We keep hearing the same thing from contract sprayers on small plots: the big spray drones don't fit their trucks, and a backpack sprayer takes all day. I want a crop-spraying quadcopter that carries 10 litres, flies 12 minutes on a full load, and comes out of a pickup with one person unfolding it, no tools. Folded it must fit 850 x 850 mm and stand no taller than 550. Ready to fly but with an empty tank, 20 kg at most, so two people can lift it easily. It should pull at least 1.75 times its full take-off weight, for gusts.

It has to run on two of the packs our customers already own: 6 cells, 22.2 V, 16 Ah, 190 x 90 x 54 mm, 1.9 kg each, leads out of one small end. So 44.4 V, and keep the average draw to 2,900 W or their field chargers won't keep up. Packs must swap without tools. Spray rate 1 to 3 litres a minute, and no outlet more than 5% off the average when it flies tilted 10 degrees. Filling and draining happen with the drone standing on its legs. It gets drift, dust and splashes all day, but nobody will pressure-wash it. A level landing at 1 m/s with a full tank must not bend anything.

We'd build about 100 a year. It's a middle-priced machine: cost matters, but not more than getting through a season. We're a small drone workshop. We can't work carbon laminate, and there's no money for large injection moulds, so keep the tooling small and simple.

**Design reasoning**

**What a full tank asks of the rotors**

I budget 16 kg for the aircraft with packs. The pieces and wires add up to about 18 kg, an estimate until the first one is weighed, so I size for 28 kg at take-off. Each rotor then lifts 28 x 9.81 / 4 = 69 N in hover.

Endurance sets the propeller. At half a tank each rotor carries 56 N. With a 762 mm disc the ideal power is 56.4^1.5 / √(2 x 1.225 x 0.456) = 400 W, or 1.6 kW for four. With about 64% overall efficiency that is 2.5 kW, and pump, atomisers and electronics add about 0.3 kW. A 610 mm propeller would need 25% more rotor power, about 3.4 kW in all, which breaks the 2.9 kW limit. So I take 30 x 11 inch propellers.

The rotor axes lie 708 mm from the centre, 1,001 mm from their neighbours, which leaves 239 mm between discs. I estimate 137 N a rotor at 3,841 rpm and size the structure for that.

The motors are bought 100 mm outrunners, rated 2.2 N m with a 5.2 N m peak. Full thrust takes about 4.9 N m. Hover takes 4.9 x 69 / 137 = 2.5 N m with a full tank, so they run above their rating until some liquid is gone.

**Where ten litres can sit**

Hung wholly under the hub between the legs, in a 156 x 264 mm footprint, ten litres stand 243 mm tall. The hub's underside is 275 mm above the ground, which leaves 32 mm and no room for packs or pump. So the tank passes through the hub. Its wide head rests on the upper plate, its waist drops through a 160 x 268 mm opening, and its sump reaches down behind the packs. The filler opens upward and a cock drains the lowest part.

The tank is rotomoulded polyethylene with two spin-welded necks. That mould is simple and needs no press. Four toe clamps hold the head down.

The packs lie ahead on a tray, one on edge and one flat. The tank's underside steps down over the flat one, and both have about 4.5 mm of headroom. They slide in over a sill that stands 4 mm above their seats and drop behind it. Straps close over them, so a swap needs no tools.

**Hub and arm roots**

Two 7075 plates, 3 and 2 mm thick, stand 44 mm apart. Each arm is held by two milled clamps, 192 and 246 mm out. Full thrust puts 137 x 516 / 54 = 1.3 kN on the outer clamp and 1.2 kN on the inner one. A milled web between the clamps carries that shear from plate to plate. Six thin webs round the tank keep the plates from sliding on each other.

The inner tube is 6061, 40 x 1 mm. At the outer clamp it sees 137 N x 462 mm = 63 N m, or 54 MPa, a fifth of its yield strength.

**Folding into a pickup**

The hinge lies 380 mm out and the rotor 328 mm beyond it. Folded down, the rotor would end 28 mm below the ground (300 − 328). Folded up, it would stand at 628 mm, above the 550 limit. So the arms swing level through 135 degrees about upright pins and lie round the hub like a pinwheel. A rigid propeller would then stick out to 900 mm, so the blades fold too. With all blades laid inward the package is about 740 x 695 mm.

Loose bolts would get lost in a field, so a threaded sleeve locks each hinge. It slides over both halves and screws on in six turns. The hinge carries 137 x 0.328 = 45 N m. Closing the joint against that by preload would take 45 / 0.0216 = 2.1 kN, and a hand gives only a few hundred newtons. The sleeve therefore works as a splint. Its thinnest fluted tube section sees about 12 MPa, but the 0.2 mm fit may let the joint work slightly. An O-ring inside the sleeve drags on the hinge so that the sleeve stays set, and a sprung clip catches the folded arm.

**Even spray without a boom**

A boom would need its own folds. Instead a spinning-disc atomiser hangs under each rotor, in the downwash, 92 mm clear of the ground.

Tilted 10 degrees along a diagonal, the highest and lowest atomisers differ by 1.42 x sin 10° = 0.25 m of head, or 0.024 bar. A 1.2 mm orifice at each one drops about 0.16 bar at 0.25 L/min. The flows then differ by about 7.5%, or 3.8% either side of the average. At 0.75 L/min each orifice takes about 1.4 bar and the check valve 0.15. The pump's 3.5 bar may not come with full flow, so its curve has to show 3 L/min at that load. The orifice sits in an anti-drip check valve.

Liquid runs from cock to strainer, pump, flow meter and three tees. The cock, strainer, pump and meter hang where they can be reached from below.

**Power and leads**

The tank occupies the middle, so two boards, one in each side bay, distribute the current. The 2.8 kW in hover is 63 A, and with climbs and turns I allow 65 A over a flight. An XT90 plug bears 45 A continuously, so the packs get AS150 plugs with anti-spark tips. The motors' supply leads run inside the arms, gripped by a rubber bung on each side of the hinge. Hoses and atomiser leads are tied underneath with slack at the fold.

**Making 100 a year**

- Plates, the six thin webs and lids are laser-cut, so a change costs no tool. The tray is cut and given four bends.
- Hinges and sleeves are turned and milled from 7075.
- The motor pod is investment-cast in A356. It joins a tube clamp, a controller tub and a nozzle keel, which would be slow to mill from solid. The rim, bore, slit and holes are machined afterwards.
- Panels, clips, tank clamps and mast fittings are printed in PA12 powder, because 100 to 400 a year don't repay moulds where a print will do.
- The injection moulds go to the two blade hands, in glass-filled nylon, and the small lamp lens. The canopy is vacuum-formed.

**Assembly and service**

The lower plate is filled first. Each arm is threaded over its finished harness on the bench, then pushed into its clamps. Legs, motors and nozzles follow, then the upper plate and side panels. The tank drops in from above, the tray goes on from below, and the canopy closes the top. Propellers and packs come last. The legs unbolt from outside, since they are the pieces most likely to be bent.

**Check against the brief**

- 10 litres: to be confirmed by filling the first tank.
- 12 minutes at 2,900 W: 65 A x 44.4 V = 2,890 W, and 13 of 16 Ah used. The power has almost no margin, so this is to be tested in flight. Motors of 3 N m built like these would miss it, at 2,970 W. Both figures count on the tank emptying over the flight. Kept full, hover takes 2.5 x (28 / 23)^1.5 + 0.3 = 3.7 kW, a miss, so the buyer must say which is meant. A tank kept full would need propellers at least 30% larger, on longer arms.
- 20 kg empty: about 18 kg estimated, over my own budget; to be weighed.
- Pull of 1.75 times take-off weight: 4 x 137 / 275 = 2.0. To be tested on a stand, with blade flutter.
- Folded size: met, about 740 x 695 mm and 472 mm high.
- Folding and pack swap without tools: met, if the packs clear the sill (next point). Only friction holds the folded blades, so each aircraft needs loose foam holders for the road, which aren't in the model yet.
- The customers' packs: they fit at nominal size, with 1 mm to spare lengthwise and 4.5 - 4 = 0.5 mm over the sill. Packs swell and moulded tanks vary, so both must be measured and the sill lowered to suit. Packs with other plugs need AS150 plugs soldered on.
- 1 to 3 L/min, within 5%: to be tested. At 1 L/min tilt alone takes 3.8%, which leaves little for scatter between the valves, so they have to be matched by measured flow.
- Filling and draining on its legs: met, with two limits. The cock's outlet is only about 120 mm above the ground, so the drain hose needs a low can, and a film of liquid stays on the tank's flat ledges.
- Landing at 1 m/s: I estimate the 20 x 2 mm legs yield at about 1.1 m/s; to be tested. A 10 cm drop (1.4 m/s) will bend them. A tenth to spare is too little on an estimate, so legs, tray, hub and arms have to be worked out for the 1 m/s landing with a full tank.
- Splashes, drift and dust: seals close the hub, though it isn't watertight; to be tested. The motor pods are open, so the plugs in them need sealing.
- A season's use: not shown. Hinge wear and arm fatigue have to be worked out for the buyer's yearly flying hours.
- Tooling: no laminate, but missed in part on moulds. The two blade moulds have cavities about 360 mm long and are the largest injection tools here. Bought 30-inch folding blades must replace the moulded ones; the hub has to fit their roots, and thrust, power and folding are to be tested with them.
- Cost: not costed.

Other weak spots: the motors start each full flight above their rated torque, and how warm they get is to be tested. A burnt-out motor drops the aircraft, so I need motors rated for at least 3 N m, which these miss. That is a fifth above full-tank hover, whose 2.5 N m is an estimate. Built like these, such motors need a stator 21 mm long instead of 15 (2.2 x 21 / 15 = 3.1 N m) and weigh about 0.13 kg more each. That half kilogram costs about 80 W, and 2,890 + 80 = 2,970 W breaks the limit. So motors and blades have to be chosen together, by their makers' measured thrust, torque and power. The main circuit has no fuse, because a blown one would drop the aircraft. The battery leads hang to within 20 mm of the ground and can snag in stubble. Torn, they can short and burn, so they must be strapped up under the tray, ahead of the pump, with room left to unplug them by hand. The upright pack's lead leaves it 228 mm above the ground and has to reach a plug at about 130. With two bends of 20 mm radius that takes 58 + 2 x 31 = 120 mm, so the leads on the customers' packs have to be measured first.

**Still open**

The model below doesn't have these changes yet:

- Motors and battery leads: no aircraft is released before both are changed.
- Blades: they hold up release too, since hub and thrust depend on them.
- Foam holders for the folded blades, and sealing for the plugs in the motor pods.

design.py (build123d, millimetres) builds the pieces and their assembly, and ends with product, the parts list, where each made piece names the folder of its shop programs. Its other words: bodies: what moves as one, the first standing still; joins: how the copies of a body hold; joints: a tree, each at 0 in the pose drawn; stops: copies that meet at the end of a range; couples: gears, screws, belts and cables; followers: pushed along until they touch; order: each copy with the way it comes from, and how far; show: about six seconds of the product at work; limbs: a latch, tab or flap that bends as part of its piece; carries: the load of its use; yearly: how many are made in a year; spec: the ratings, loads, sizes and flows of such a product; drives: what moves each axis; tools: tool points with their payload; balances: it walks, flies, swims or balances; harnesses: wires and cables with their ends, holds and runs, cut to length. Part 1 of 4:

FILE: design.py
"""Ten-litre spraying quadcopter with folding arms, a tank through the hub and four disc atomisers."""
import functools
import math
from collections import namedtuple

from build123d import *


# A drilled hole. With tap, the length of its thread, d is the thread's size.
Bore = namedtuple("Bore", "at along d depth tap", defaults=(0,))
PITCH = {2.5: 0.45, 3: 0.5, 4: 0.7, 5: 0.8}
CLEAR = {3: 3.4, 4: 4.5, 5: 5.5}
CLINCH_HOLE = {3: 4.2, 4: 5.4}
TAPPING_PILOT = 2.3
UP, DOWN, RIGHT, LEFT, BACK, FRONT = (0, 0, 1), (0, 0, -1), (1, 0, 0), (-1, 0, 0), (0, 1, 0), (0, -1, 0)
SIDES = (1, -1)


def on_arm(angle, along, across=0):
    """Plan position of a point measured along an arm and to its left."""
    a = math.radians(angle)
    return along * math.cos(a) - across * math.sin(a), along * math.sin(a) + across * math.cos(a)


def both_sides(points):
    return [(side * x, y) for side in SIDES for x, y in points]


# Skeleton. Arms 1 to 4: back right, back left, front left, front right.
ARM_Z = 300
ARM_ANGLES = (45, 135, 225, 315)
ROTOR_AT = 708
FOLD_AT = 380
FOLD = 135
ROTOR_POSE = (0, 0, 20, -15)
SPIN = (1, -1, 1, -1)  # 1 is anticlockwise from above

# Hub
BELLY_T, PLATE, SHEET = 3, 2, 1.5
HUB_GAP = 44
FLOOR_Z = ARM_Z - HUB_GAP / 2
BELLY_Z = FLOOR_Z - BELLY_T
CEILING_Z = ARM_Z + HUB_GAP / 2
DECK_Z = CEILING_Z + PLATE
HUB_FRONT = -150
HUB_TAIL, TAIL_HALF, TAIL_ROOT_R = 234, 88, 25
LOBE_END, LOBE_HALF = 256, 37
HUB_SIDE, TAIL_ROOT = (176, 208), 206  # where the flank and the tail leave the lobes
SURROUND_WALL, ARM_WINDOW, PANEL_PLAY, PANEL_PEG = 2, 54, 0.4, 4
PANEL_POSTS = {"front": [(-60, -145), (60, -145)], "side": [(147.5, -75), (165.5, 95)], "tail": [(-55, 229), (55, 229)]}
PANEL_WAYS = {"front": -90, "side": 0, "tail": 90}  # the bearing on which each panel slides out
CLAMP_AT = (192, 246)
CLAMP_W, CLAMP_T, CLAMP_WAIST, CLAMP_SLIT = 64, 8, 26, 3.6
CLAMP_SCREW, CLAMP_PINCH, PINCH_SEAT = 18, 26.5, 8
SEAL_T = 4
WEB_L, WEB_OFF, WEB_TAB, WEB_TAB_H, WEB_TABS_APART, WEB_PLAY = 120, 7, 20, 1.8, 76, 0.15  # shear webs round the tank
ROOT_WEB_OFF, ROOT_WEB_SCREW, ROOT_WEB_NOTCH = 25, 16, (20, 12)  # a web from clamp to clamp, on their unslit side
ROOT_WEB_L = CLAMP_AT[1] - CLAMP_AT[0] - CLAMP_T - 1

# Arms
TUBE_WALL = 1
INNER_D, OUTER_D = 40, 35
INNER_FROM = 184
PIN_D, PIN_L, PIN_OFFSET, KNUCKLE, PIN_FLAT = 5, 24, 14, 5, 21.6
NOSE_D, NOSE_L, RELIEF, WIRE_WAY, WIRE_WINDOW, WEB, BUTT_EDGE = 43.2, 21, 13, 32.7, 32.5, 5, 1
FORK_LUGS, TONGUE_LUGS = [(-12, -6.1), (6.1, 12)], [(-6, 6)]
LOCK_D, LOCK_PITCH, LOCK_L = 45, 1.5, 9  # M45 x 1.5
SPIGOT_D, SPIGOT_L = 37.7, 30  # bonded in the inner tube
SOCKET_D, SOCKET_BORE, SOCKET_FLOOR, SOCKET_END, SOCKET_LEAD = 40.2, 35.2, 23, 58, 2.2
FORK_SCREW, TONGUE_SCREW = 53, 44
SLEEVE_D, SLEEVE_L, SLEEVE_BORE, SLEEVE_LIP = 50, 56, 43.4, 40.5
RING_BORE, RING_CORD, RING_AT, RING_GROOVE_D, RING_GROOVE_W = 40, 1.5, 53.5, 42.7, 2  # O-ring 40 x 1.5, squeezed 17%
FLUTES, FLUTE_D, FLUTE_DEPTH, FLUTE_L = 12, 12, 1, 26
SLEEVE_TRAVEL, SLEEVE_LEAD = 60, 1.4
CLIP_AT, CLIP_W, COLLAR_W, COLLAR_WALL, STALK = 274, 26, 16, 4, (14, 15)
CLIP_ON_ARM, CLIP_WALL, CLIP_WRAP, CLIP_RECESS, CLIP_FLOOR, CLIP_BACK = 110, 5, 122, 2.8, 3, 12
TIES_AT = (305, 540, 600)  # the hose hangs clear of the clip between the first two
BUNG_AT, ROOT_BUNG_AT, BUNG_T, BUNG_HOLE, BUNG_SQUEEZE = 428, INNER_FROM + 1, 8, 9.2, 0.6
INNER_TO = FOLD_AT - NOSE_L - LOCK_L
OUTER_FROM = FOLD_AT + SOCKET_FLOOR

# Motor pod, about the point where the rotor's axis meets the tube's
BARREL_D, BARREL_FROM, BARREL_TO, BARREL_CORE = 40, -45, 47, 33
RIB_D, RIB_W, RIBS_AT = 46, 4, (-23, 28)
TUBE_STOP, LOCATOR_SEAT = 15, 23.5
TUB_TAIL, TUB_HALF, TUB_FROM, TUB_FLOOR, TUB_TO, TUB_WALL = -84, 27, 19, 20.8, 42, 1.6
KEEL_Z, KEEL_HALF, POD_SLIT = -34, 13, 1.5
POD_PINCH, POD_PINCH_Z, POD_PINCH_HALF = (-36, -13), -25.5, 9
WINDOW_AT, WINDOW = 28, (24, 22)
MOTOR_SCREWS = [(x, y) for x in (-24, 24) for y in (-32, 32)]  # four M4 on an 80 mm circle
NICHE_W, MOTOR_EAR = 9, 4
LID_SCREWS = [(-79, -22), (-79, 22)]
ESC_AT, ESC, ESC_SCREWS = -47, (66, 34, 18), [(-62, 21), (-62, -21)]  # a driver passes beside the arm tube
SINK_AT, SINK, SINK_TOP, SINK_FINS = -64, (20, 32), 51, 6  # the controller's heat sink stands out of the lid
LENS_D, LENS_L, LENS_WALL, LENS_RIM, LENS_SPIGOT = 33, 23, 3, 2, 6
LAMP_BOARD_D, BOARD_T = 28, 1.6

# Motor and propeller
MOTOR_D, MOTOR_H = 100, 42.5
MOTOR_Z = TUB_TO + SHEET
SLOTS, POLES, BEARINGS_AT = 36, 42, (5, 21)
PROP_Z = MOTOR_Z + MOTOR_H
PROP_RADIUS, PROP_PITCH = 381, 279  # 30 x 11 inch
CAMBER = 0.05  # of the chord
PROP_SCREWS = [on_arm(a, 12) for a in ARM_ANGLES]  # four M4 on a 24 mm circle
PROP_PILOT = 10
PIVOT, ROOT_R, ROOT_T, BUSH_D, WASHER_T = 32, 12, 6.4, 8, 0.5
WASHER_D, SHIM_T = 22, 1
BUSH_BORE, BUSH_PLAY, GATE_FLAT = 5.2, 0.05, 0.6
DISC_SPRING_D, DISC_SPRING_BORE, DISC_SPRING_T, DISC_SPRING_FREE, DISC_SPRING_FITTED = 16, 8.2, 0.4, 0.85, 0.6  # DIN 2093 C 16
DISC_SPRINGS = 4  # in series: 135 N at 1 mm of squeeze, and 0.8 mm left to flat
SPRING_GAP = DISC_SPRINGS * DISC_SPRING_FITTED
HUB_BASE, HUB_R, HUB_BLOCK, HUB_CAP = 6.5, 19, 19.8, 3
FORK_GAP = SPRING_GAP + SHIM_T + ROOT_T + 2 * WASHER_T
BLADE_Z = HUB_BASE + SPRING_GAP + SHIM_T + WASHER_T + ROOT_T / 2
CONING = 2.5  # the blades rise outward, so that their own pull takes the thrust's moment off the root
# Blade stations: radius, leading edge, trailing edge, thickness, share of the aerofoil (0 is the root's oval)
BLADE = [(46, 11.6, -11.6, 5.8, 0), (62, 13, -15, 5.4, 0.2), (80, 17, -29, 5.2, 0.7), (100, 21, -43, 5, 1), (125, 22, -46, 4.9, 1), (160, 21, -43, 4.7, 1),
         (205, 20, -38, 4.3, 1), (255, 18, -32, 3.6, 1), (305, 16, -26, 2.9, 1), (350, 13, -20, 2.2, 1), (PROP_RADIUS, 7, -15, 1.6, 1)]

# Nozzle, under the pod
MOUNT_D, MOUNT_BORE, MOUNT_H, MOUNT_ROOF, MOUNT_RIM = 38, 33, 22, 3, 4
MOUNT_SCREWS = [(0, -7.5), (0, 7.5)]
FLANGE_D, FLANGE_T, STEM_SPIGOT = 56, 2.5, 16
FLANGE_SCREWS = [on_arm(a, 23.5) for a in (0, 120, 240)]
LEAD_HOLE, LEAD_HOLE_Z = 10, -10
STEM_D, STEM_WALL, STEM_L = 25, 1, 91.5
FLANGE_Z = KEEL_Z - MOUNT_H
ATOMISER_Z = FLANGE_Z - FLANGE_T - STEM_L
ATOMISER_D, ATOMISER_H, DISC_D, ATOMISER_INLET = 42, 44, 86, (-30, 0, -28)
VALVE_PORT, VALVE_PITCH, VALVE_THREAD_L, VALVE_L, ORIFICE = 9.73, 0.907, 5.5, 22, 1.2  # G1/8

# Canopy. A facet is a point on it, the bearing of its normal, and the normal's rise; each is mirrored in x.
CANOPY_WALL, CANOPY_R, CANOPY_GAP = 1.7, 12, 1.4
RIM_SEAL_W, RIM_SEAL_T, RIM_SEAL_OUT = 3, 2, 0.6  # foam tape under the rim, squeezed 30%
WEDGE = [((0, 0, 280), 0, -90), ((0, -147, DECK_Z), -90, 6), ((146, -112, DECK_Z), -43, 14), ((146, -105, DECK_Z), -6, 6), ((140, -110, 368), -10, 60),
         ((0, 0, 399), 0, 90), ((169, 128, DECK_Z), 45, 12), ((0, 168, DECK_Z), 90, 6)]
SHOULDERS = [((0, 0, 282), 0, -90), ((0, -136, DECK_Z), -90, 6), ((0, -128, 383), -90, 66), ((97, -60, 398), -4, 35), ((92, -60, 404), -35, 85),
             ((0, 168, 392), 90, 35), ((118, 0, 330), -1, 6), ((0, 167, DECK_Z), 90, 3)]
SPINE = [((0, 0, 284), 0, -90), ((0, HUB_FRONT, DECK_Z), -90, 6), ((104, HUB_FRONT, DECK_Z), 0, 6), ((54, -140, 399), -3, 50), ((22, -140, 408), -12, 73),
         ((0, -140, 408), -90, 86), ((0, 150, 424), 90, 52), ((0, 233, DECK_Z), 90, 8), ((87, 233, DECK_Z), 27, 6)]
SCOOP = [((137, -108, 340), 137, -4), ((138, -114, 336), 227, -64), ((0, 0, 480), 0, 90), ((134, -114, 340), 75, -6), ((106, -138, 340), -160, -6), ((190, -190, 0), -43, 0)]
FLANK_TURN, FLANK_LEAN, FLANK_FROM = -6, 6, (146, -105)
COLLAR_TOP, COLLAR_D, CANOPY_HOLE = 419, 120, 110
NECK_SEAL_T, NECK_SEAL_PRESS = 2, 0.5
CANOPY_SCREW_Z = 12

# Tank, 10 litres
TANK_WALL, TANK_R, SUMP_Z = 3, 14, 166
TANK_HALF, TANK_FRONT, TANK_BACK, TANK_PLAY = 78, -108, 156, 2
EDGING_LIP, EDGING_T, EDGING_SQUEEZE = 3, 1.2, 0.4
TANK_HEAD = [((0, 0, DECK_Z), 0, -90), ((0, -142, DECK_Z), -90, 7), ((135, -110, DECK_Z), -43, 14), ((132, -105, DECK_Z), FLANK_TURN, 0), ((132, -105, 354), FLANK_TURN, 45),
             ((130, -105, 368), FLANK_TURN, 62), ((0, -130, 392), -90, 87), ((155, 105, DECK_Z), 45, 3), ((0, 164, DECK_Z), 90, 5), ((0, 160, 388), 90, 45)]
TANK_WAIST = [((0, 0, 360), 0, 90), ((TANK_HALF, 0, 0), 0, 0), ((0, TANK_FRONT, 0), -90, 0), ((0, TANK_BACK, 0), 90, 0), ((0, 0, 252), -90, -88)]
TANK_CHIN = [((0, 0, 300), 0, 90), ((TANK_HALF, 0, 0), 0, 0), ((-22, 0, 0), 180, 0), ((0, TANK_FRONT, 0), -90, 0), ((0, 60, 0), 90, 0), ((0, 0, 216), -90, -88)]
TANK_SUMP = [((0, 0, 310), 0, 90), ((TANK_HALF, 0, 0), 0, 0), ((0, -8, 0), -90, 0), ((0, TANK_BACK, 0), 90, 0), ((0, 0, SUMP_Z), 0, -90), ((30, 0, SUMP_Z), 0, -72)]
NECK_Y, NECK_D, NECK_SHOULDER, NECK_TOP, FILLER_D = -65, 104, 431, 458, 80
NECK_FLANGE, NECK_PILOT, NECK_RELIEF = 2.5, 2, 4.5
FILLER_THREAD, FILLER_PITCH, CAP_SKIRT, CAP_THREAD_L = 96, 3, 14, 7  # canister neck 96 x 3; the cap is free after three turns
CAP_FLUTES, CAP_FLUTE_DEPTH, CAP_FLUTE_L = 24, 1.5, 20
CAP_D, CAP_H, CAP_ROOF, GASKET_T, GASKET_SQUEEZE = 108, 30, 4.4, 3, 1
CAP_Z = NECK_TOP + GASKET_T - GASKET_SQUEEZE + CAP_ROOF - CAP_H
VENT_THREAD, VENT_PITCH = 12, 1.5  # M12 x 1.5 breather
DRAIN_Y, DRAIN_THREAD, DRAIN_PITCH, DRAIN_Z, DRAIN_D = 104, 40, 3, 148, 22
DRAIN_CAP_D, DRAIN_CAP_H, DRAIN_CAP_ROOF, DRAIN_THREAD_L = 48, 24, 8.4, 11
PORT, PORT_PITCH = 13.16, 1.337  # G1/4
COCK_D, COCK_H, COCK_PLUG, COCK_LEVER = 22, 26, 14, (24, 6, 4)
DRAIN_PORT_Z = DRAIN_Z - GASKET_T + GASKET_SQUEEZE - DRAIN_CAP_ROOF
TANK_CLAMPS_AT, TANK_CLAMP_L, TANK_CLAMP_FOOT, TANK_CLAMP_SCREWS = (32, 176), 34, 4, [(-7.5, -12), (-7.5, 12)]  # along the canopy's flank

# Landing gear
LEG_D, LEG_WALL, LEG_BEND = 20, 2, 45
LEG_X, LEG_Z, LEG_SPLAY = 107, 260, 30
FOOT_D, FOOT_BORE, FOOT_L, FOOT_Y = 32, 19, 50, 196
SKID_Z = FOOT_D / 2
SKID_X = LEG_X + (LEG_Z - SKID_Z) * math.tan(math.radians(LEG_SPLAY))
LEG_END, LEG_KNEE, SKID_END = 100, 215, 280
SKID_PATH = [(LEG_X, -LEG_END, LEG_Z), (LEG_X, -LEG_KNEE, LEG_Z), (SKID_X, -SKID_END, SKID_Z), (SKID_X, SKID_END, SKID_Z), (LEG_X, LEG_KNEE, LEG_Z), (LEG_X, LEG_END, LEG_Z)]
LEG_SOCKET_W, LEG_SOCKET_L, LEG_SOCKET_UNDER, LEG_SLIT, LEG_BOLTS, LEG_BOLT_HOLE = 38, 40, 10, 12, (-7, 7), 5.2
LEG_SOCKET_R = 1.5  # its lower corners end outside the screws' heads
LEG_SOCKET_Y = LEG_END + LEG_SOCKET_L / 2
LEG_SOCKET_SCREWS = [(x, y) for x in (-14, 14) for y in (-15, 15)]

# Battery tray, packs and plumbing
TRAY_Z, TRAY_HALF, TRAY_FRONT, TRAY_BACK, TRAY_BEND = 156, 92, -211, 50, 2
TRAY_LIP, TRAY_FLANGE, TRAY_HANGER = 16, 20, (-96, 40)
TRAY_SCREWS = [(106, -80), (106, 26)]
EAR_X, EAR_W, EAR_END = 55, 40, 126
PACK_L, PACK_W, PACK_T, PACK_R = 190, 90, 54, 5
MAT_L, MAT_W, MAT_T, MAT_INSET = 188, 12, 2, 10  # two lengthwise under each pack
PACK_Z = TRAY_Z + MAT_T
DARK_PACK_X, BLUE_PACK_X, PACK_Y = -53, 33, -109
PACK_PLAY, GUIDE_W, GUIDE_SCREW = 0.5, 8, 4
SILL, BACKSTOP = (6, 6, 11, 12), (3, 22, 18, 22)  # wall's thickness and height, guides' length and height
DOCK_X, DOCK, DOCK_PITCH, DOCK_POCKET = 8, (44, 12, 8.5), 21.4, (20, 5.2, 5.9)  # the pockets take JST XH 7 plugs
STRAPS_AT, STRAP_W, STRAP_T = (-178, -134), 20, 1.2  # both ahead of the tank, where a hand reaches
PUMP_Y, PUMP_PORT, PUMP_PORT_Z, ELBOW_H, ELBOW_L = 20, 39, -18, 16, 20
PUMP_SCREWS = [(x, y) for x in (-24, 24) for y in (-19, 19)]
METER_Y, HANGER_SCREWS = 100, [(0, -11), (0, 11)]
PUMP_SOCKET, METER_SOCKET = (32, 0, -56), (20, 0, -22)  # mouths of M8 sockets
UNDER_TRAY = TRAY_Z - SHEET
TEES = [((0, 206), 180), ((140, 46), 110), ((-140, 46), -110)]  # place and turn of each tee, whose branch points to -y
TEE_D, TEE_ARM, TEE_LUG, TEE_SCREW = 15, 20, 3.5, (0, 11)

# Electrics
BOARD_X, BOARD_W, BOARD_L, BOARD_LIFT = 119, 58, 92, 5
BOARD_SCREWS = [(x, y) for x in (-24, 24) for y in (-41, 41)]
# Each grommet's place, and its bores: how far off its middle along x, and the size of the lead
GROMMETS, GROMMET_BORES = [(-150, 80), (-140, -62), (0, 175)], [(0, 4)]
PUMP_GROMMET, PUMP_GROMMET_BORES = (150, 80), [(-3.5, 4), (3.5, 4)]
CAMERA_GROMMET, CAMERA_GROMMET_BORES = (138, -62), [(3.5, 4), (-3.5, 2.6)]
GROMMET_HOLE = 18
TIE_SLOTS = 11  # between the two slots of a cable tie
BELLY_TIES = [Location((170 * x, 144 * y), y * (90 - 25 * x)) for x, y in ((1, 1), (-1, 1), (-1, -1), (1, -1))]
TAIL_TIES = [Location((67 * x, 197), 22 * -x) for x in SIDES]
MAIN_LEAD_AT, LEAD_BUSH_D, LEAD_BUSH_BORE, LEAD_BUSH_L = (131, -3), 33, 29, 24
INLET_PADS_AT, LINK_PADS_AT, WIRE_PAD_PITCH, WIRE_PAD_HOLE = (MAIN_LEAD_AT[0] - BOARD_X, MAIN_LEAD_AT[1]), (-12, 0), 14, 4.4  # on the board
CONTROLLER_Y, CONTROLLER, PAD_H, PAD_X, DECK_SLOT_X, DECK_SLOT = 197, (72, 48, 22), 4, 24, 72, (30, 40)
CONTROLLER_AT = Pos(0, CONTROLLER_Y, DECK_Z + PAD_H)
POWER_MODULE_AT, POWER_MODULE, RADIO_AT, RADIO = Pos(-32, 205, FLOOR_Z), (52, 34, 14), Pos(32, 204, FLOOR_Z), (50, 38, 13)
# JST GH sockets of the bought units: mouth, way out, pins
CONTROLLER_SOCKETS = {name: ((side * CONTROLLER[0] / 2, y, 12), (side, 0, 0), pins) for name, side, y, pins in (
    ("right", 1, -13, 6), ("gnss", 1, 0, 4), ("radio", 1, 13, 6), ("flow", -1, -13, 3), ("left", -1, -2, 6), ("power", -1, 11, 6))}
POWER_SOCKETS = {"out": ((-POWER_MODULE[0] / 2, -3, 7), LEFT, 6)}
RADIO_SOCKETS = {"data": ((RADIO[0] / 2, 6, 7), RIGHT, 6), "video": ((0, -RADIO[1] / 2, 7), FRONT, 4)}
ESC_FACE = ESC_AT + ESC[0] / 2
ESC_SOCKETS = {"lamp": ((ESC_FACE, 9, 13.5), RIGHT, 2), "throttle": ((ESC_FACE, -1, 13.5), RIGHT, 3)}
PHASE_SOCKET, SUPPLY_SOCKET = (ESC_FACE, 5.5, 5), (ESC_FACE, -10.5, 9)
CAMERA_Y, CAMERA_DROP, CAMERA_SCREWS = -126, 13, [(0, -6), (0, 6)]
AERIAL_AT, AERIAL_L = (-78, 214), 162
MAST_AT, MAST_LEAN, MAST_D, MAST_WALL, MAST_L, MAST_FOOT_T = (147, 175), 28, 7, 1, 118, 7
MAST_HOLE, MAST_FOOT_SCREWS = 11, [(0, -11), (0, 11)]
PUCK_D, PUCK_H = 60, 17
MAST_WAY = Vector(math.sin(math.radians(MAST_LEAN)), 0, math.cos(math.radians(MAST_LEAN)))
MAST_START = Vector(*MAST_AT, DECK_Z) + MAST_WAY * 3
PUCK_AT = MAST_START + MAST_WAY * (MAST_L + 4)

# Holes that are drilled in a jig or from the side
CLAMP_SEAT = Bore((0, CLAMP_PINCH, -HUB_GAP / 2), UP, 6, HUB_GAP / 2 - PINCH_SEAT)
CLAMP_BORES = [*(Bore((0, y * CLAMP_SCREW, z * HUB_GAP / 2), (0, 0, -z), 3, 8.5, 7) for y in SIDES for z in SIDES),
               Bore((0, CLAMP_PINCH, -PINCH_SEAT), UP, CLEAR[3], PINCH_SEAT),
               Bore((0, CLAMP_PINCH, CLAMP_SLIT / 2), UP, 3, 9, 7.5),
               Bore((0, -CLAMP_WAIST, 0), BACK, 3, 9, 7.5)]
ROOT_WEB_BORES = [Bore((x * ROOT_WEB_SCREW, 0, z * HUB_GAP / 2), (0, 0, -z), 4, 11.5, 9.5) for x in SIDES for z in SIDES]
INNER_TUBE_BORES = [Bore((CLAMP_AT[1] - INNER_FROM, -INNER_D / 2, 0), BACK, 3.2, 4), Bore((FOLD_AT - FORK_SCREW - INNER_FROM, 0, INNER_D / 2), DOWN, 2.8, 4)]
OUTER_TUBE_BORES = [Bore((TONGUE_SCREW - SOCKET_FLOOR, 0, OUTER_D / 2), DOWN, 2.8, 4), Bore((ROTOR_AT + RIBS_AT[0] - OUTER_FROM, OUTER_D / 2, 0), FRONT, 3.2, 4)]
FORK_BORES = [Bore((-FORK_SCREW, 0, SPIGOT_D / 2), DOWN, 2.5, 5.5, 4)]
TONGUE_BORES = [Bore((-TONGUE_SCREW, 0, -SOCKET_D / 2), UP, 2.5, 5.5, 4)]
POD_TOP_BORES = [*(Bore((x, y, TUB_TO), DOWN, CLEAR[4], MOTOR_EAR + 1) for x, y in MOTOR_SCREWS),
                 *(Bore((x, y, TUB_FLOOR), DOWN, CLEAR[3], TUB_WALL + 1) for x, y in ESC_SCREWS),
                 *(Bore((x, y, TUB_TO), DOWN, 3, 10, 8) for x, y in LID_SCREWS)]
POD_SIDE_BORES = [*(Bore((x, POD_PINCH_HALF, POD_PINCH_Z), FRONT, CLEAR[4], POD_PINCH_HALF - 0.5) for x in POD_PINCH),
                  *(Bore((x, -POD_SLIT / 2, POD_PINCH_Z), FRONT, 4, 12, 10) for x in POD_PINCH),
                  Bore((RIBS_AT[0], LOCATOR_SEAT, 0), FRONT, 3, 9, 7.5)]
POD_KEEL_BORES = [Bore((x, y, KEEL_Z), UP, 4, 11, 8.5) for x, y in MOUNT_SCREWS]
MOUNT_BORES = [*(Bore((x, y, 0), DOWN, CLEAR[4], MOUNT_ROOF + 2) for x, y in MOUNT_SCREWS),
               *(Bore((x, y, -MOUNT_H), UP, CLEAR[3], MOUNT_RIM + 2) for x, y in FLANGE_SCREWS),
               Bore((-MOUNT_D / 2, 0, LEAD_HOLE_Z), RIGHT, LEAD_HOLE, 5)]
FLANGE_BORES = [Bore((x, y, 0), DOWN, CLEAR[3], FLANGE_T + 2) for x, y in FLANGE_SCREWS]
STEM_BORES = [Bore((0, side * STEM_D / 2, STEM_SPIGOT / 2), (0, -side, 0), 3.2, 3.5) for side in SIDES]
TANK_BORES = [Bore((0, NECK_Y, NECK_SHOULDER), DOWN, FILLER_D + 2 * NECK_PILOT, 8), Bore((0, DRAIN_Y, SUMP_Z), UP, DRAIN_D + 2 * NECK_PILOT, 8)]
LEG_SOCKET_BORES = [*(Bore((x, y, BELLY_Z - LEG_Z), DOWN, CLEAR[4], BELLY_Z - LEG_Z + LEG_SOCKET_UNDER + 2) for x, y in LEG_SOCKET_SCREWS),
                    *(Bore((LEG_SOCKET_W / 2, y, 0), LEFT, LEG_BOLT_HOLE, 12) for y in LEG_BOLTS),
                    *(Bore((-LEG_SOCKET_W / 2, y, 0), RIGHT, 5, 13, 11.5) for y in LEG_BOLTS)]


# Features that many pieces share. Those that add or cut work on the part that is being built.

def half_section(points, plane=Plane.XZ):
    """A closed outline to revolve: (radius, z) on XZ, or (x, radius) on XY."""
    with BuildSketch(plane) as sketch:
        with BuildLine():
            Polyline(*points, close=True)
        make_face()
    return sketch.sketch


def rod(at, along, d, length, mode=Mode.ADD):
    with BuildSketch(Plane(origin=at, z_dir=along)) as sketch:
        Circle(d / 2)
    extrude(sketch.sketch, amount=length, mode=mode)


def block(xs, ys, zs, radius=0, mode=Mode.ADD):
    """A block between two sizes on each axis, with its upright edges rounded."""
    with BuildSketch(Plane.XY.offset(zs[0])) as sketch:
        with Locations((sum(xs) / 2, sum(ys) / 2)):
            Rectangle(xs[1] - xs[0], ys[1] - ys[0])
        if radius:
            fillet(sketch.vertices(), radius)
    extrude(sketch.sketch, amount=zs[1] - zs[0], mode=mode)


def about(size, middle=0):
    return middle - size / 2, middle + size / 2


def drill(bores):
    for bore in bores:
        rod(bore.at, bore.along, bore.d, bore.tap or bore.depth, Mode.SUBTRACT)
        if bore.tap:
            rod(bore.at, bore.along, bore.d - PITCH[bore.d], bore.depth, Mode.SUBTRACT)


def cut_sockets(sockets):
    for mouth, out, pins in sockets.values():
        with BuildSketch(Plane(mouth, UP, out)) as sketch:
            Rectangle(4.5, 1.25 * pins + 1.6)
        extrude(sketch.sketch, amount=-3.2, mode=Mode.SUBTRACT)


def cut_flutes(d, top, count, depth, length):
    with BuildSketch(Plane.XY.offset(top)) as sketch:
        with PolarLocations(d / 2 - depth + FLUTE_D / 2, count):
            Circle(FLUTE_D / 2)
    extrude(sketch.sketch, amount=-length, mode=Mode.SUBTRACT)


def ring(outside, inside, z0, z1):
    with BuildPart() as part:
        with BuildSketch(Plane.XY.offset(z0)):
            Circle(outside / 2)
            Circle(inside / 2, mode=Mode.SUBTRACT)
        extrude(amount=z1 - z0)
    return part.part


def faceted(facets, radius, inset=0, mirrored=True):
    """The body behind all its facets, with rounded edges; inset moves its skin inward."""
    with BuildPart() as part:
        with Locations((0, 0, ARM_Z)):
            Box(900, 900, 900)
        for (x, y, z), turn, rise in facets:
            nx, ny = on_arm(turn, math.cos(math.radians(rise)))
            for side in SIDES if mirrored and abs(nx) > 1e-6 else (1,):
                normal = Vector(side * nx, ny, math.sin(math.radians(rise)))
                split(bisect_by=Plane(Vector(side * x, y, z) - normal * radius, z_dir=normal), keep=Keep.BOTTOM)
        offset(amount=radius - inset, kind=Kind.ARC)
    return part.part


def aim(at, way=UP):
    """The place of a screw or fitting whose z axis points this way."""
    return Location(Plane(origin=at, z_dir=way))


ARMS = [Location((0, 0, ARM_Z), (0, 0, angle)) for angle in ARM_ANGLES]
PODS = [arm * Pos(ROTOR_AT, 0, 0) for arm in ARMS]
ROTORS = [pod * Rot(0, 0, pose - angle) for pod, pose, angle in zip(PODS, ROTOR_POSE, ARM_ANGLES)]
LEG_SOCKETS = [Location((x * LEG_X, y * LEG_SOCKET_Y, LEG_Z), (0, 0, 90 - 90 * x)) for x in SIDES for y in SIDES]
BOARDS = [Location((side * BOARD_X, 0, FLOOR_Z + BOARD_LIFT), (0, 0, 90 - 90 * side)) for side in SIDES]
TEE_PLACES = [Location((*at, BELLY_Z - TEE_D / 2), (0, 0, turn)) for at, turn in TEES]
TANK_CLAMPS = [Location((side * FLANK_FROM[0], FLANK_FROM[1], DECK_Z), (0, 0, 90 - side * (90 - FLANK_TURN))) * Pos(0, side * along, 0) for side in SIDES for along in TANK_CLAMPS_AT]
WEBS = [*(Location((side * (TANK_HALF + WEB_OFF), y), 90) for side in SIDES for y in about(WEB_L + 4, (TANK_FRONT + TANK_BACK) / 2)),
        Pos(0, TANK_FRONT - WEB_OFF), Pos(0, TANK_BACK + WEB_OFF)]
ROOT_WEBS = [arm * Pos(sum(CLAMP_AT) / 2, -ROOT_WEB_OFF, 0) for arm in ARMS]
WEB_SLOTS = [place * Pos(x, 0) for place in WEBS for x in about(WEB_TABS_APART)]
CLAMP_SCREWS = [on_arm(angle, along, side * CLAMP_SCREW) for angle in ARM_ANGLES for along in CLAMP_AT for side in SIDES]
WEB_SCREWS = [on_arm(angle, along, -ROOT_WEB_OFF) for angle in ARM_ANGLES for along in about(2 * ROOT_WEB_SCREW, sum(CLAMP_AT) / 2)]
MAST_SCREWS = [(MAST_AT[0] + x, MAST_AT[1] + y) for x, y in MAST_FOOT_SCREWS]
DECK_SLOTS = both_sides([(DECK_SLOT_X, CONTROLLER_Y)])
POSTS = PANEL_POSTS["front"] + both_sides(PANEL_POSTS["side"]) + PANEL_POSTS["tail"]


def plan(places, points):
    """Where these points of each placed piece lie on the hub plates."""
    return [tuple((place * Pos(x, y, 0)).position)[:2] for place in places for x, y in points]


# The hub

@functools.cache
def hub_outline():
    front, back = ARM_ANGLES[3], ARM_ANGLES[0]
    right = [on_arm(front, -HUB_FRONT * math.sqrt(2) - LOBE_HALF, -LOBE_HALF), on_arm(front, LOBE_END, -LOBE_HALF), on_arm(front, LOBE_END, LOBE_HALF), on_arm(front, HUB_SIDE[0], LOBE_HALF),
             on_arm(back, HUB_SIDE[1], -LOBE_HALF), on_arm(back, LOBE_END, -LOBE_HALF), on_arm(back, LOBE_END, LOBE_HALF), on_arm(back, TAIL_ROOT, LOBE_HALF), (TAIL_HALF, HUB_TAIL)]
    with BuildSketch() as sketch:
        Polygon(*right, *[(-x, y) for x, y in reversed(right)], align=None)
        corners = [Vector(v) for v in sketch.vertices()]
        for corner in corners:
            fillet(sketch.vertices().sort_by_distance(corner)[0], TAIL_ROOT_R if math.dist((abs(corner.X), corner.Y), right[-2]) < 1 else 4)
    return sketch.sketch


def hub_plate(thickness, holes, slots):
    with BuildPart() as part:
        with BuildSketch():
            add(hub_outline())
            with Locations((0, (TANK_FRONT + TANK_BACK) / 2)):
                RectangleRounded(2 * (TANK_HALF + TANK_PLAY), TANK_BACK - TANK_FRONT + 2 * TANK_PLAY, TANK_R + TANK_PLAY, mode=Mode.SUBTRACT)
            for d, points in holes:
                with Locations(*points):
                    Circle(d / 2, mode=Mode.SUBTRACT)
            for places, width, length in slots:
                with Locations(*places):
                    RectangleRounded(width, length, min(width, length) / 4, mode=Mode.SUBTRACT)
            with Locations(*WEB_SLOTS):
                Rectangle(WEB_TAB + WEB_PLAY, PLATE + WEB_PLAY, mode=Mode.SUBTRACT)
                with GridLocations(WEB_TAB - 1, PLATE + 0.8, 2, 2):
                    Circle(0.75, mode=Mode.SUBTRACT)  # corner reliefs
        extrude(amount=thickness)
    return part.part


def make_lower_plate():
    return hub_plate(BELLY_T,
                     [(CLEAR[3], CLAMP_SCREWS + POSTS + plan([Pos(0, CAMERA_Y, 0)], CAMERA_SCREWS)), (CLEAR[4], WEB_SCREWS),
                      (CLINCH_HOLE[3], plan(BOARDS, BOARD_SCREWS) + plan(TEE_PLACES, [TEE_SCREW])),
                      (CLINCH_HOLE[4], both_sides(TRAY_SCREWS) + plan(LEG_SOCKETS, LEG_SOCKET_SCREWS)),
                      (GROMMET_HOLE, [*GROMMETS, PUMP_GROMMET, CAMERA_GROMMET]), (LEAD_BUSH_D, [MAIN_LEAD_AT]),
                      (6.5, [AERIAL_AT, *plan(ARMS, [(along, CLAMP_PINCH) for along in CLAMP_AT])])],
                     [([place * Pos(0, off) for place in BELLY_TIES + TAIL_TIES for off in about(TIE_SLOTS)], 7, 3.5)])


def pegs(panel):
    """The middles of a panel's pegs and of their notches in the upper plate, which are open outward."""
    return [Location(at, PANEL_WAYS[panel]) * Pos(5, 0) for at in PANEL_POSTS[panel]]


def make_upper_plate():
    notches = pegs("front") + pegs("tail") + [Pos(at) for at in both_sides(plan(pegs("side"), [(0, 0)]))]
    return hub_plate(PLATE, [(CLEAR[3], CLAMP_SCREWS), (CLEAR[4], WEB_SCREWS), (CLINCH_HOLE[3], plan(TANK_CLAMPS, TANK_CLAMP_SCREWS) + MAST_SCREWS), (MAST_HOLE, [MAST_AT])],
                     [(DECK_SLOTS, *DECK_SLOT), (notches, 14 + 2 * PANEL_PLAY, PANEL_PEG + 2 * PANEL_PLAY)])


def make_hub_web():
    """Stands between the plates, keyed into both, so that they can't slide on each other when one rotor pulls harder."""
    with BuildPart() as part:
        with BuildSketch():
            RectangleRounded(WEB_L, HUB_GAP, 1)
            with GridLocations(WEB_TABS_APART, 0, 2, 1):
                RectangleRounded(WEB_TAB, HUB_GAP + 2 * WEB_TAB_H, 0.3)
                with GridLocations(WEB_TAB + 1, HUB_GAP - 0.8, 2, 2):
                    Circle(0.75, mode=Mode.SUBTRACT)  # corner reliefs
            with GridLocations(WEB_TABS_APART / 2, 0, 3, 1):
                Circle(10, mode=Mode.SUBTRACT)
        extrude(amount=PLATE)
    return part.part


def root_web_outline():
    width, depth = ROOT_WEB_NOTCH
    with BuildSketch() as sketch:
        Rectangle(ROOT_WEB_L, HUB_GAP)
        with GridLocations(0, HUB_GAP, 1, 2):
            RectangleRounded(width, 2 * depth, 5.5, mode=Mode.SUBTRACT)
    return sketch.sketch


def make_root_web():
    """Screwed to both plates, it carries the shear of the rotor's moment between the two clamps."""
    with BuildPart() as part:
        extrude(Plane.XZ * root_web_outline(), amount=CLAMP_T / 2, both=True)
        drill(ROOT_WEB_BORES)
    return part.part


def make_tank_edging():
    """Closes the gap round the tank against spray from below, and keeps the tank off the plate's edge."""
    lip = TANK_PLAY + EDGING_LIP
    with BuildPart() as part:
        for more, zs, mode in ((TANK_PLAY, (0, BELLY_T), Mode.ADD), (lip, (-EDGING_T, 0), Mode.ADD), (lip, (BELLY_T, BELLY_T + EDGING_T), Mode.ADD),
                               (-EDGING_SQUEEZE, (-EDGING_T, BELLY_T + EDGING_T), Mode.SUBTRACT)):
            block(about(2 * (TANK_HALF + more)), (TANK_FRONT - more, TANK_BACK + more), zs, TANK_R + more, mode)
    return part.part


def clamp_outline():
    with BuildSketch() as sketch:
        Rectangle(CLAMP_W, HUB_GAP)
        with Locations((-CLAMP_WAIST - 10, 0)):
            RectangleRounded(20, 32, 5.5, mode=Mode.SUBTRACT)
    return sketch.sketch


def make_arm_clamp():
    with BuildPart() as part:
        extrude(Plane.YZ * clamp_outline(), amount=CLAMP_T / 2, both=True)
        rod((-CLAMP_T, 0, 0), RIGHT, INNER_D, 2 * CLAMP_T, Mode.SUBTRACT)
        chamfer(part.edges().filter_by(GeomType.CIRCLE).group_by(SortBy.RADIUS)[-1], 0.4)
        block(about(2 * CLAMP_T), (0, CLAMP_W), about(CLAMP_SLIT), mode=Mode.SUBTRACT)
        drill([CLAMP_SEAT, *CLAMP_BORES])
    return part.part


def surround_panel(panel):
    """The wall between two arms. It slides in sideways, is pegged in the upper plate, and is screwed from below."""
    posts, height = PANEL_POSTS[panel], HUB_GAP - PANEL_PLAY
    first, second = (Vector(at) for at in posts)
    with BuildSketch() as walls:
        add(hub_outline())
        offset(amount=-SURROUND_WALL, mode=Mode.SUBTRACT)
        with PolarLocations(LOBE_END, 4, ARM_ANGLES[0]):
            Rectangle(10, ARM_WINDOW, mode=Mode.SUBTRACT)
    with BuildPart() as part:
        extrude(walls.faces().sort_by_distance(first)[0], amount=height, dir=UP)
        with BuildSketch(Plane((first + second) / 2 + (0, 0, height / 2), second - first, UP)):
            Rectangle((second - first).length, 7.6)
        extrude(amount=1.5, both=True)  # rib
        for x, y in posts:
            rod((x, y, 0), UP, 8, height)
            rod((x, y, 0), UP, TAPPING_PILOT, 10, Mode.SUBTRACT)
        with BuildSketch(Plane.XY.offset(height)):
            with Locations(*pegs(panel)):
                RectangleRounded(14, PANEL_PEG, 1.5)
            add(hub_outline(), mode=Mode.INTERSECT)
        extrude(amount=PLATE)
    return part.part


def make_front_panel():
    return surround_panel("front")


def make_right_panel():
    return surround_panel("side")


def make_left_panel():
    with BuildPart() as part:
        mirror(make_right_panel(), about=Plane.YZ)
    return part.part


def make_tail_panel():
    return surround_panel("tail")


def make_root_seal():
    with BuildPart() as part:
        with BuildSketch():
            RectangleRounded(HUB_GAP, 66, 1)
            Circle(INNER_D / 2 - 0.7, mode=Mode.SUBTRACT)  # stretched over the tube
        extrude(amount=SEAL_T)
    return part.part


@functools.cache
def canopy_body(inset):
    scoop = faceted(SCOOP, 6, -inset, mirrored=False)
    with BuildPart() as collar:
        with Locations((0, NECK_Y, COLLAR_TOP - inset)):
            Cone(COLLAR_D / 2 + 10 - inset, COLLAR_D / 2 - inset, 40, align=(Align.CENTER, Align.CENTER, Align.MAX))
        fillet(collar.edges().sort_by(Axis.Z)[-1], 5 - inset)
    with BuildPart() as part:
        add(faceted(WEDGE, CANOPY_R, inset))
        add([scoop, scoop.mirror(Plane.YZ)], mode=Mode.SUBTRACT)
        add(faceted(SHOULDERS, CANOPY_R, inset))
        add(faceted(SPINE, CANOPY_R, inset))
        add(collar.part)
    return part.part


CANOPY_SCREWS = [place * Rot(0, -FLANK_LEAN, 0) * aim((0, 0, CANOPY_SCREW_Z), RIGHT) for place in TANK_CLAMPS]
CANOPY_BORES = [Bore(tuple(place.position), tuple(-place.z_axis.direction), 4, 4) for place in CANOPY_SCREWS]


def make_canopy():
    with BuildPart() as part:
        add(canopy_body(0))
        add(canopy_body(CANOPY_WALL), mode=Mode.SUBTRACT)
        split(bisect_by=Plane.XY.offset(DECK_Z + CANOPY_GAP))
        rod((0, NECK_Y, COLLAR_TOP + 1), DOWN, CANOPY_HOLE, 5, Mode.SUBTRACT)
        drill(CANOPY_BORES)
    return part.part


def make_rim_seal():
    rim = Pos(0, 0, -DECK_Z - CANOPY_GAP) * section(canopy_body(0), Plane.XY.offset(DECK_Z + CANOPY_GAP))
    outside, inside = (offset(rim, more) for more in (RIM_SEAL_OUT, RIM_SEAL_OUT - RIM_SEAL_W))
    with BuildPart() as part:
        extrude(outside - inside, amount=RIM_SEAL_T, dir=UP)
    return part.part


def make_neck_seal():
    """Stretched over the tank's neck and pushed down on the canopy's collar, it sheds what is spilt in filling."""
    return ring(COLLAR_D, NECK_D - 1.5, 0, NECK_SEAL_T)


# The tank

@functools.cache
def tank_skin():
    with BuildPart() as part:
        rod((0, NECK_Y, NECK_SHOULDER), DOWN, NECK_D, 60)
        fillet(part.edges().sort_by(Axis.Z)[-1], 4)
        for facets in (TANK_HEAD, TANK_WAIST, TANK_SUMP):
            add(faceted(facets, TANK_R))
        add(faceted(TANK_CHIN, TANK_R, mirrored=False))
    return part.part


@functools.cache
def tank_room():
    with BuildPart() as part:
        add(tank_skin())
        offset(amount=-TANK_WALL, kind=Kind.ARC)
    return part.part


def make_tank():
    with BuildPart() as part:
        add(tank_skin())
        add(tank_room(), mode=Mode.SUBTRACT)
        drill(TANK_BORES)
    return part.part


def weld_neck(thread, bore, height, flange):
    """A threaded neck that is spin-welded into a hole of the tank; z = 0 is the tank's skin."""
    pilot, root, relief = bore / 2 + NECK_PILOT - 0.05, thread / 2 - 2, NECK_FLANGE + NECK_RELIEF
    with BuildPart() as part:
        revolve(half_section([(bore / 2, -TANK_WALL), (pilot - 0.5, -TANK_WALL), (pilot, 0.5 - TANK_WALL), (pilot, 0), (flange / 2, 0), (flange / 2, NECK_FLANGE), (root, NECK_FLANGE),
                              (root, relief), (thread / 2, relief), (thread / 2, height - 1), (thread / 2 - 1, height), (bore / 2, height)]), Axis.Z)
    return part.part


FILLER_NECK = (FILLER_THREAD, FILLER_D, NECK_TOP - NECK_SHOULDER, NECK_D - 2)
DRAIN_NECK = (DRAIN_THREAD, DRAIN_D, SUMP_Z - DRAIN_Z, DRAIN_CAP_D)


def make_filler_neck():
    return weld_neck(*FILLER_NECK)


def make_drain_neck():
    return weld_neck(*DRAIN_NECK)


def screw_cap(d, height, roof, thread, port, edge, skirt):
    """A cap that stands on its rim, with a tapped port in its roof; its thread begins behind the skirt."""
    mouth = [(thread / 2, skirt), (thread / 2 + 0.5, skirt - 0.5), (thread / 2 + 0.5, 0)] if skirt else [(thread / 2, 0)]
    with BuildPart() as part:
        revolve(half_section([*mouth, (d / 2 - 0.5, 0), (d / 2, 0.5), (d / 2, height), (port / 2, height), (port / 2, height - roof), (thread / 2, height - roof)]), Axis.Z)
        fillet(part.edges().filter_by(GeomType.CIRCLE).group_by(Axis.Z)[-1].sort_by(SortBy.RADIUS)[-1], edge)
    return part.part


FILLER_CAP = (CAP_D, CAP_H, CAP_ROOF, FILLER_THREAD, VENT_THREAD, 4, CAP_SKIRT)
DRAIN_CAP = (DRAIN_CAP_D, DRAIN_CAP_H, DRAIN_CAP_ROOF, DRAIN_THREAD, PORT, 2, 0)


def make_filler_cap():
    with BuildPart() as part:
        add(screw_cap(*FILLER_CAP))
        cut_flutes(CAP_D, CAP_H, CAP_FLUTES, CAP_FLUTE_DEPTH, CAP_FLUTE_L)
    return part.part


def make_drain_cap():
    return screw_cap(*DRAIN_CAP)


def make_filler_gasket():
    return ring(FILLER_THREAD + 0.1, FILLER_D, 0, GASKET_T)


def make_drain_gasket():
    return ring(DRAIN_THREAD + 0.1, DRAIN_D + 2, 0, GASKET_T)


def make_tank_clamp():
    """A toe that bears on the tank's chamfer; its back takes a canopy screw. x = 0 is the canopy's rim."""
    flank = (TANK_HEAD[3][0][0] - FLANK_FROM[0]) * math.cos(math.radians(FLANK_TURN))
    knee = TANK_HEAD[4][0][2] - DECK_Z
    lean = math.radians(FLANK_LEAN)
    skin = lambda z: (-CANOPY_WALL / math.cos(lean) - z * math.tan(lean), z)
    with BuildPart() as part:
        extrude(half_section([(flank + 0.5, 0), (-RIM_SEAL_W, 0), (-RIM_SEAL_W, TANK_CLAMP_FOOT), skin(TANK_CLAMP_FOOT + 1), skin(knee + 5), (flank + 2, knee + 11), (flank - 9, knee + 13),
                              (flank - 9, knee + 9), (flank + 0.5, knee - 0.5)]), amount=7, both=True)
        block((flank + 0.5, -RIM_SEAL_W), about(TANK_CLAMP_L), (0, TANK_CLAMP_FOOT), 2)
        with BuildSketch():
            with Locations(*TANK_CLAMP_SCREWS):
                SlotCenterToCenter(2.6, CLEAR[3])  # set to the tank as moulded
        extrude(amount=TANK_CLAMP_FOOT, mode=Mode.SUBTRACT)
        seat = Rot(0, -FLANK_LEAN, 0) * aim((0, 0, CANOPY_SCREW_Z), LEFT)
        rod(seat.position, seat.z_axis.direction, 4, 9.5, Mode.SUBTRACT)
    return part.part


# The arm

def tube(d, wall, length, along, bores=()):
    with BuildPart() as part:
        rod((0, 0, 0), along, d, length)
        rod((0, 0, 0), along, d - 2 * wall, length, Mode.SUBTRACT)
        drill(bores)
    return part.part


def make_inner_tube():
    return tube(INNER_D, TUBE_WALL, INNER_TO - INNER_FROM, RIGHT, INNER_TUBE_BORES)


def make_outer_tube():
    return tube(OUTER_D, TUBE_WALL, ROTOR_AT + TUBE_STOP - OUTER_FROM, RIGHT, OUTER_TUBE_BORES)


def wire_window():
    """The way for the leads through a hinge half, as seen along the arm."""
    with BuildSketch() as sketch:
        Circle(WIRE_WINDOW / 2)
        split(bisect_by=Plane.YZ.offset(PIN_OFFSET - KNUCKLE), keep=Keep.BOTTOM)
        fillet(sketch.vertices().group_by(Axis.X)[-1], 4.5)
    return sketch.sketch


def hinge_half(shank, lugs, pin_hole, bores):
    """A hinge half along -x, with its butt face at x = 0. shank: its turned outline from the nose round to the bore."""
    web = -RELIEF - WEB
    with BuildPart() as waste:
        block((0, KNUCKLE + 1), about(50), about(50))
        block((-RELIEF, 0), (BUTT_EDGE, 25), about(50))
        rod((0, 0, 0), LEFT, WIRE_WINDOW, RELIEF)
        for z0, z1 in lugs:
            with BuildSketch(Plane.XY.offset(z0)):
                with Locations((-RELIEF / 2, PIN_OFFSET)):
                    SlotCenterToCenter(RELIEF, 2 * KNUCKLE)
            extrude(amount=z1 - z0, mode=Mode.SUBTRACT)
    with BuildPart() as part:
        revolve(half_section([(web, 0), (KNUCKLE + 0.5, 0), (KNUCKLE + 0.5, NOSE_D / 2), (-NOSE_L, NOSE_D / 2), *shank, (web, WIRE_WAY / 2)], Plane.XY), Axis.X)
        add(waste.part, mode=Mode.SUBTRACT)
        block((-PIN_FLAT, -RELIEF), (PIN_OFFSET + KNUCKLE, 25), about(50), mode=Mode.SUBTRACT)
        extrude(Plane.YZ * wire_window(), amount=web - 1, mode=Mode.SUBTRACT)
        rod((0, PIN_OFFSET, -PIN_L), UP, pin_hole, 2 * PIN_L, Mode.SUBTRACT)
        drill(bores)
    return part.part


FORK_END = -NOSE_L - LOCK_L - SPIGOT_L
FORK_SHANK = [(-NOSE_L - 0.9, LOCK_D / 2), (-NOSE_L - LOCK_L, LOCK_D / 2), (-NOSE_L - LOCK_L, SPIGOT_D / 2), (FORK_END + 0.8, SPIGOT_D / 2), (FORK_END, SPIGOT_D / 2 - 0.8),
              (FORK_END, WIRE_WAY / 2 + 0.5), (FORK_END + 0.5, WIRE_WAY / 2)]
TONGUE_SHANK = [(-NOSE_L, SOCKET_D / 2), (-SOCKET_END + SOCKET_LEAD, SOCKET_D / 2), (-SOCKET_END, SOCKET_D / 2 - 0.8), (-SOCKET_END, SOCKET_BORE / 2 + 0.5), (-SOCKET_END + 0.5, SOCKET_BORE / 2),
                (-SOCKET_FLOOR, SOCKET_BORE / 2), (-SOCKET_FLOOR, WIRE_WAY / 2)]
TONGUE_EYE = PIN_D + 0.05


def make_hinge_fork():
    return hinge_half(FORK_SHANK, FORK_LUGS, PIN_D, FORK_BORES)


def make_hinge_tongue():
    return hinge_half(TONGUE_SHANK, TONGUE_LUGS, TONGUE_EYE, TONGUE_BORES)


SLEEVE_RELIEF = (LOCK_L + 1, LOCK_L + 4)


def make_lock_sleeve():
    lip = 2 * NOSE_L + LOCK_L
    with BuildPart() as part:
        revolve(half_section([(LOCK_D / 2, 0), (SLEEVE_D / 2 - 0.8, 0), (SLEEVE_D / 2, 0.8), (SLEEVE_D / 2, SLEEVE_L - 2), (SLEEVE_D / 2 - 2, SLEEVE_L), (SLEEVE_LIP / 2, SLEEVE_L),
                              (SLEEVE_LIP / 2, lip), (SLEEVE_BORE / 2, lip), (SLEEVE_BORE / 2, SLEEVE_RELIEF[1] + SLEEVE_LEAD), (LOCK_D / 2, SLEEVE_RELIEF[1])]), Axis.Z)
        rod((0, 0, RING_AT - RING_GROOVE_W / 2), UP, RING_GROOVE_D, RING_GROOVE_W, Mode.SUBTRACT)
        cut_flutes(SLEEVE_D, SLEEVE_L, FLUTES, FLUTE_DEPTH, FLUTE_L)
    return part.part

def make_sleeve_ring():
    """Drags on the tongue, so that the sleeve can't shake loose."""
    with BuildPart() as part:
        Torus((RING_BORE + RING_CORD) / 2, RING_CORD / 2)
    return part.part


def bung(bore, hole):
    """Wraps round a finished lead and is pushed into a bore with it."""
    return ring(bore + BUNG_SQUEEZE, hole, 0, BUNG_T)


def make_cable_bung():
    """Grips the arm's lead behind the hinge, so that folding doesn't pull on the pod's plugs."""
    return bung(OUTER_D - 2 * TUBE_WALL, BUNG_HOLE)


def make_root_bung():
    """Grips the arm's lead ahead of the hinge, keeps it off the tube's edge, and shuts the hub."""
    return bung(INNER_D - 2 * TUBE_WALL, BUNG_HOLE)


def make_sleeve_stop():
    """A ring that stops and centres the run-back sleeve; z = 0 is its shoulder."""
    bore, pilot = OUTER_D / 2 + 0.2, SLEEVE_LIP / 2 - 0.25
    with BuildPart() as part:
        revolve(half_section([(bore, -6), (pilot - 1.2, -6), (pilot, -3), (pilot, 0), (pilot + 1.6, 0), (pilot + 1.6, 1.5), (pilot - 1.2, 3), (bore, 3)]), Axis.Z)
    return part.part


# The section of the folded outer tube, as seen from the clip's collar; its x points back to the hub
JAW = Location((FOLD_AT - CLIP_AT, PIN_OFFSET, 0), (0, 0, FOLD)) * Pos(CLIP_ON_ARM, -PIN_OFFSET, 0) * Location(Plane.YZ)
JAW_R, JAW_SEAT = (OUTER_D + CLIP_WALL) / 2, OUTER_D / 2 + CLIP_RECESS + CLIP_FLOOR


def make_clip_collar():
    """A ring, bonded on the inner tube, whose stalk holds the clip out to the folded arm."""
    foot, head = Vector(0, INNER_D / 2 - 2), (JAW * Pos(JAW_SEAT + 7.5, 0, 0)).position
    with BuildPart() as post:
        block((JAW_SEAT - 1.5, JAW_SEAT + 9), about(CLIP_BACK + 4), about(COLLAR_W))
        block((0, JAW_SEAT), about(CLIP_BACK + 0.4), about(2 * CLIP_W), mode=Mode.SUBTRACT)
    with BuildPart() as part:
        rod((-COLLAR_W / 2, 0, 0), RIGHT, INNER_D + 2 * COLLAR_WALL, COLLAR_W)
        with BuildSketch():
            SlotCenterPoint((foot + head) / 2, head, STALK[0])
        extrude(amount=STALK[1] / 2, both=True)
        add(JAW * post.part)
        rod((-CLIP_W, 0, 0), RIGHT, INNER_D + 0.4, 2 * CLIP_W, Mode.SUBTRACT)
        rod(JAW.position, JAW.x_axis.direction, TAPPING_PILOT, JAW_SEAT + 8.5, Mode.SUBTRACT)
    return part.part


def make_arm_clip():
    """A springy C that holds the folded arm with about 90 N, or 10 N m at the hinge; the screw's head is sunk in its back."""
    with BuildPart() as part:
        with BuildSketch():
            with BuildLine(mode=Mode.PRIVATE) as middle:
                CenterArc((0, 0), JAW_R, -CLIP_WRAP, 2 * CLIP_WRAP)
            SlotArc(middle.wire(), CLIP_WALL)
            with Locations((JAW_SEAT, 0)):
                Rectangle(JAW_SEAT - JAW_R, CLIP_BACK, align=(Align.MAX, Align.CENTER))
        extrude(amount=CLIP_W / 2, both=True)
        rod((0, 0, 0), RIGHT, 6, JAW_SEAT - CLIP_FLOOR, Mode.SUBTRACT)
        rod((0, 0, 0), RIGHT, CLEAR[3], JAW_SEAT, Mode.SUBTRACT)
    return part.part


# The motor pod

@functools.cache
def tub_outline():
    with BuildSketch() as sketch:
        Circle(MOTOR_D / 2)
        with Locations((TUB_TAIL / 2, 0)):
            Rectangle(-TUB_TAIL, 2 * TUB_HALF)
        fillet(sketch.vertices().filter_by_position(Axis.X, TUB_TAIL - 1, -1), 5)
    return sketch.sketch


def screw_niches(wall=0):
    """The tub's wall dents in round the heads of the motor's screws."""
    with BuildSketch() as sketch:
        for x, y in MOTOR_SCREWS:
            SlotCenterPoint((x, 1.5 * y), (x, y), NICHE_W + 2 * wall)
    return sketch.sketch


def tub_room(top):
    """The room for the speed controller, and the window down into the barrel."""
    with BuildPart() as part:
        with BuildSketch(Plane.XY.offset(TUB_FLOOR)):
            add(tub_outline())
            offset(amount=-TUB_WALL)
            add(screw_niches(TUB_WALL), mode=Mode.SUBTRACT)
            with Locations(*[(x - 3, y + math.copysign(3, y)) for x, y in LID_SCREWS]):
                RectangleRounded(13, 13, 3.5, mode=Mode.SUBTRACT)
            offset(amount=-1.5)
            offset(amount=1.5)  # rounds the corners for the shell
        extrude(amount=top - TUB_FLOOR)
        fillet(part.edges().group_by(Axis.Z)[0], 1)
        block(about(WINDOW[0], WINDOW_AT), about(WINDOW[1]), (8, TUB_FLOOR), 5)
    return part.part


def pod_skin(stock=0):
    """The casting before it is cored; stock stands on the rim."""
    with BuildPart() as part:
        rod((BARREL_FROM, 0, 0), RIGHT, BARREL_D, BARREL_TO - BARREL_FROM)
        extrude(Pos(0, 0, TUB_FROM) * tub_outline(), amount=TUB_TO - TUB_FROM + stock)
        extrude(screw_niches(), amount=TUB_TO - MOTOR_EAR, dir=UP, mode=Mode.SUBTRACT)
        block((BARREL_FROM, BARREL_TO), about(WINDOW[1] + 3), (10, TUB_FROM))
        block((BARREL_FROM, BARREL_TO), about(6), (KEEL_Z, -10))
        block((BARREL_FROM, BARREL_TO), about(2 * KEEL_HALF), (KEEL_Z, KEEL_Z + 2.5))
        for x in RIBS_AT:
            rod((x - RIB_W / 2, 0, 0), RIGHT, RIB_D, RIB_W)
        for xs in (about(RIB_W, RIBS_AT[0]), about(RIB_W, RIBS_AT[1]), about(9), (BARREL_TO - 2.5, BARREL_TO)):
            block(xs, about(2 * KEEL_HALF), (KEEL_Z, -10))
        for x in POD_PINCH:
            block(about(9, x), about(2 * POD_PINCH_HALF), (KEEL_Z, -10))
        rod((RIBS_AT[0], 0, 0), BACK, 9, LOCATOR_SEAT)
    return part.part


def make_motor_pod():
    with BuildPart() as part:
        add(pod_skin())
        add(tub_room(TUB_TO), mode=Mode.SUBTRACT)
        rod((BARREL_FROM, 0, 0), RIGHT, BARREL_CORE, BARREL_TO - BARREL_FROM, Mode.SUBTRACT)
        rod((BARREL_FROM, 0, 0), RIGHT, OUTER_D, TUBE_STOP - BARREL_FROM, Mode.SUBTRACT)
        chamfer(part.edges().filter_by(GeomType.CIRCLE).filter_by(lambda e: abs(e.radius - OUTER_D / 2) < 0.01).sort_by(Axis.X)[0], 0.5)
        block((BARREL_FROM, BARREL_TO), about(POD_SLIT), (KEEL_Z, 0), mode=Mode.SUBTRACT)  # the slit also drains the pod
        drill(POD_TOP_BORES + POD_SIDE_BORES + POD_KEEL_BORES)
    return part.part


PHASE_HOLE = (6, -36)


def make_pod_lid():
    with BuildPart() as part:
        with BuildSketch():
            add(tub_outline())
            for d, points in ((CLEAR[4], MOTOR_SCREWS), (CLEAR[3], LID_SCREWS), (18, [PHASE_HOLE]), (46, [(0, 0)])):
                with Locations(*points):
                    Circle(d / 2, mode=Mode.SUBTRACT)
            with Locations((SINK_AT, 0)):
                RectangleRounded(SINK[0] + 2, SINK[1] + 2, 3, mode=Mode.SUBTRACT)
        extrude(amount=SHEET)
    return part.part


def dome(outline, radius, top):
    """A round body: its outline from the axis outward and up, closed by a half ball."""
    with BuildPart() as part:
        with BuildSketch(Plane.XZ):
            with BuildLine():
                Polyline((0, top), *outline, (radius, top - radius))
                CenterArc((0, top - radius), radius, 0, 90)
            make_face()
        revolve(axis=Axis.Z)
    return part.part


def lens_room():
    seat, ledge = LAMP_BOARD_D / 2 + 0.1, BOARD_T - LENS_SPIGOT
    return dome([(0, -LENS_SPIGOT), (seat + 0.05, -LENS_SPIGOT), (seat, ledge), (seat - 0.6, ledge)], seat - 0.8, LENS_L - LENS_WALL)
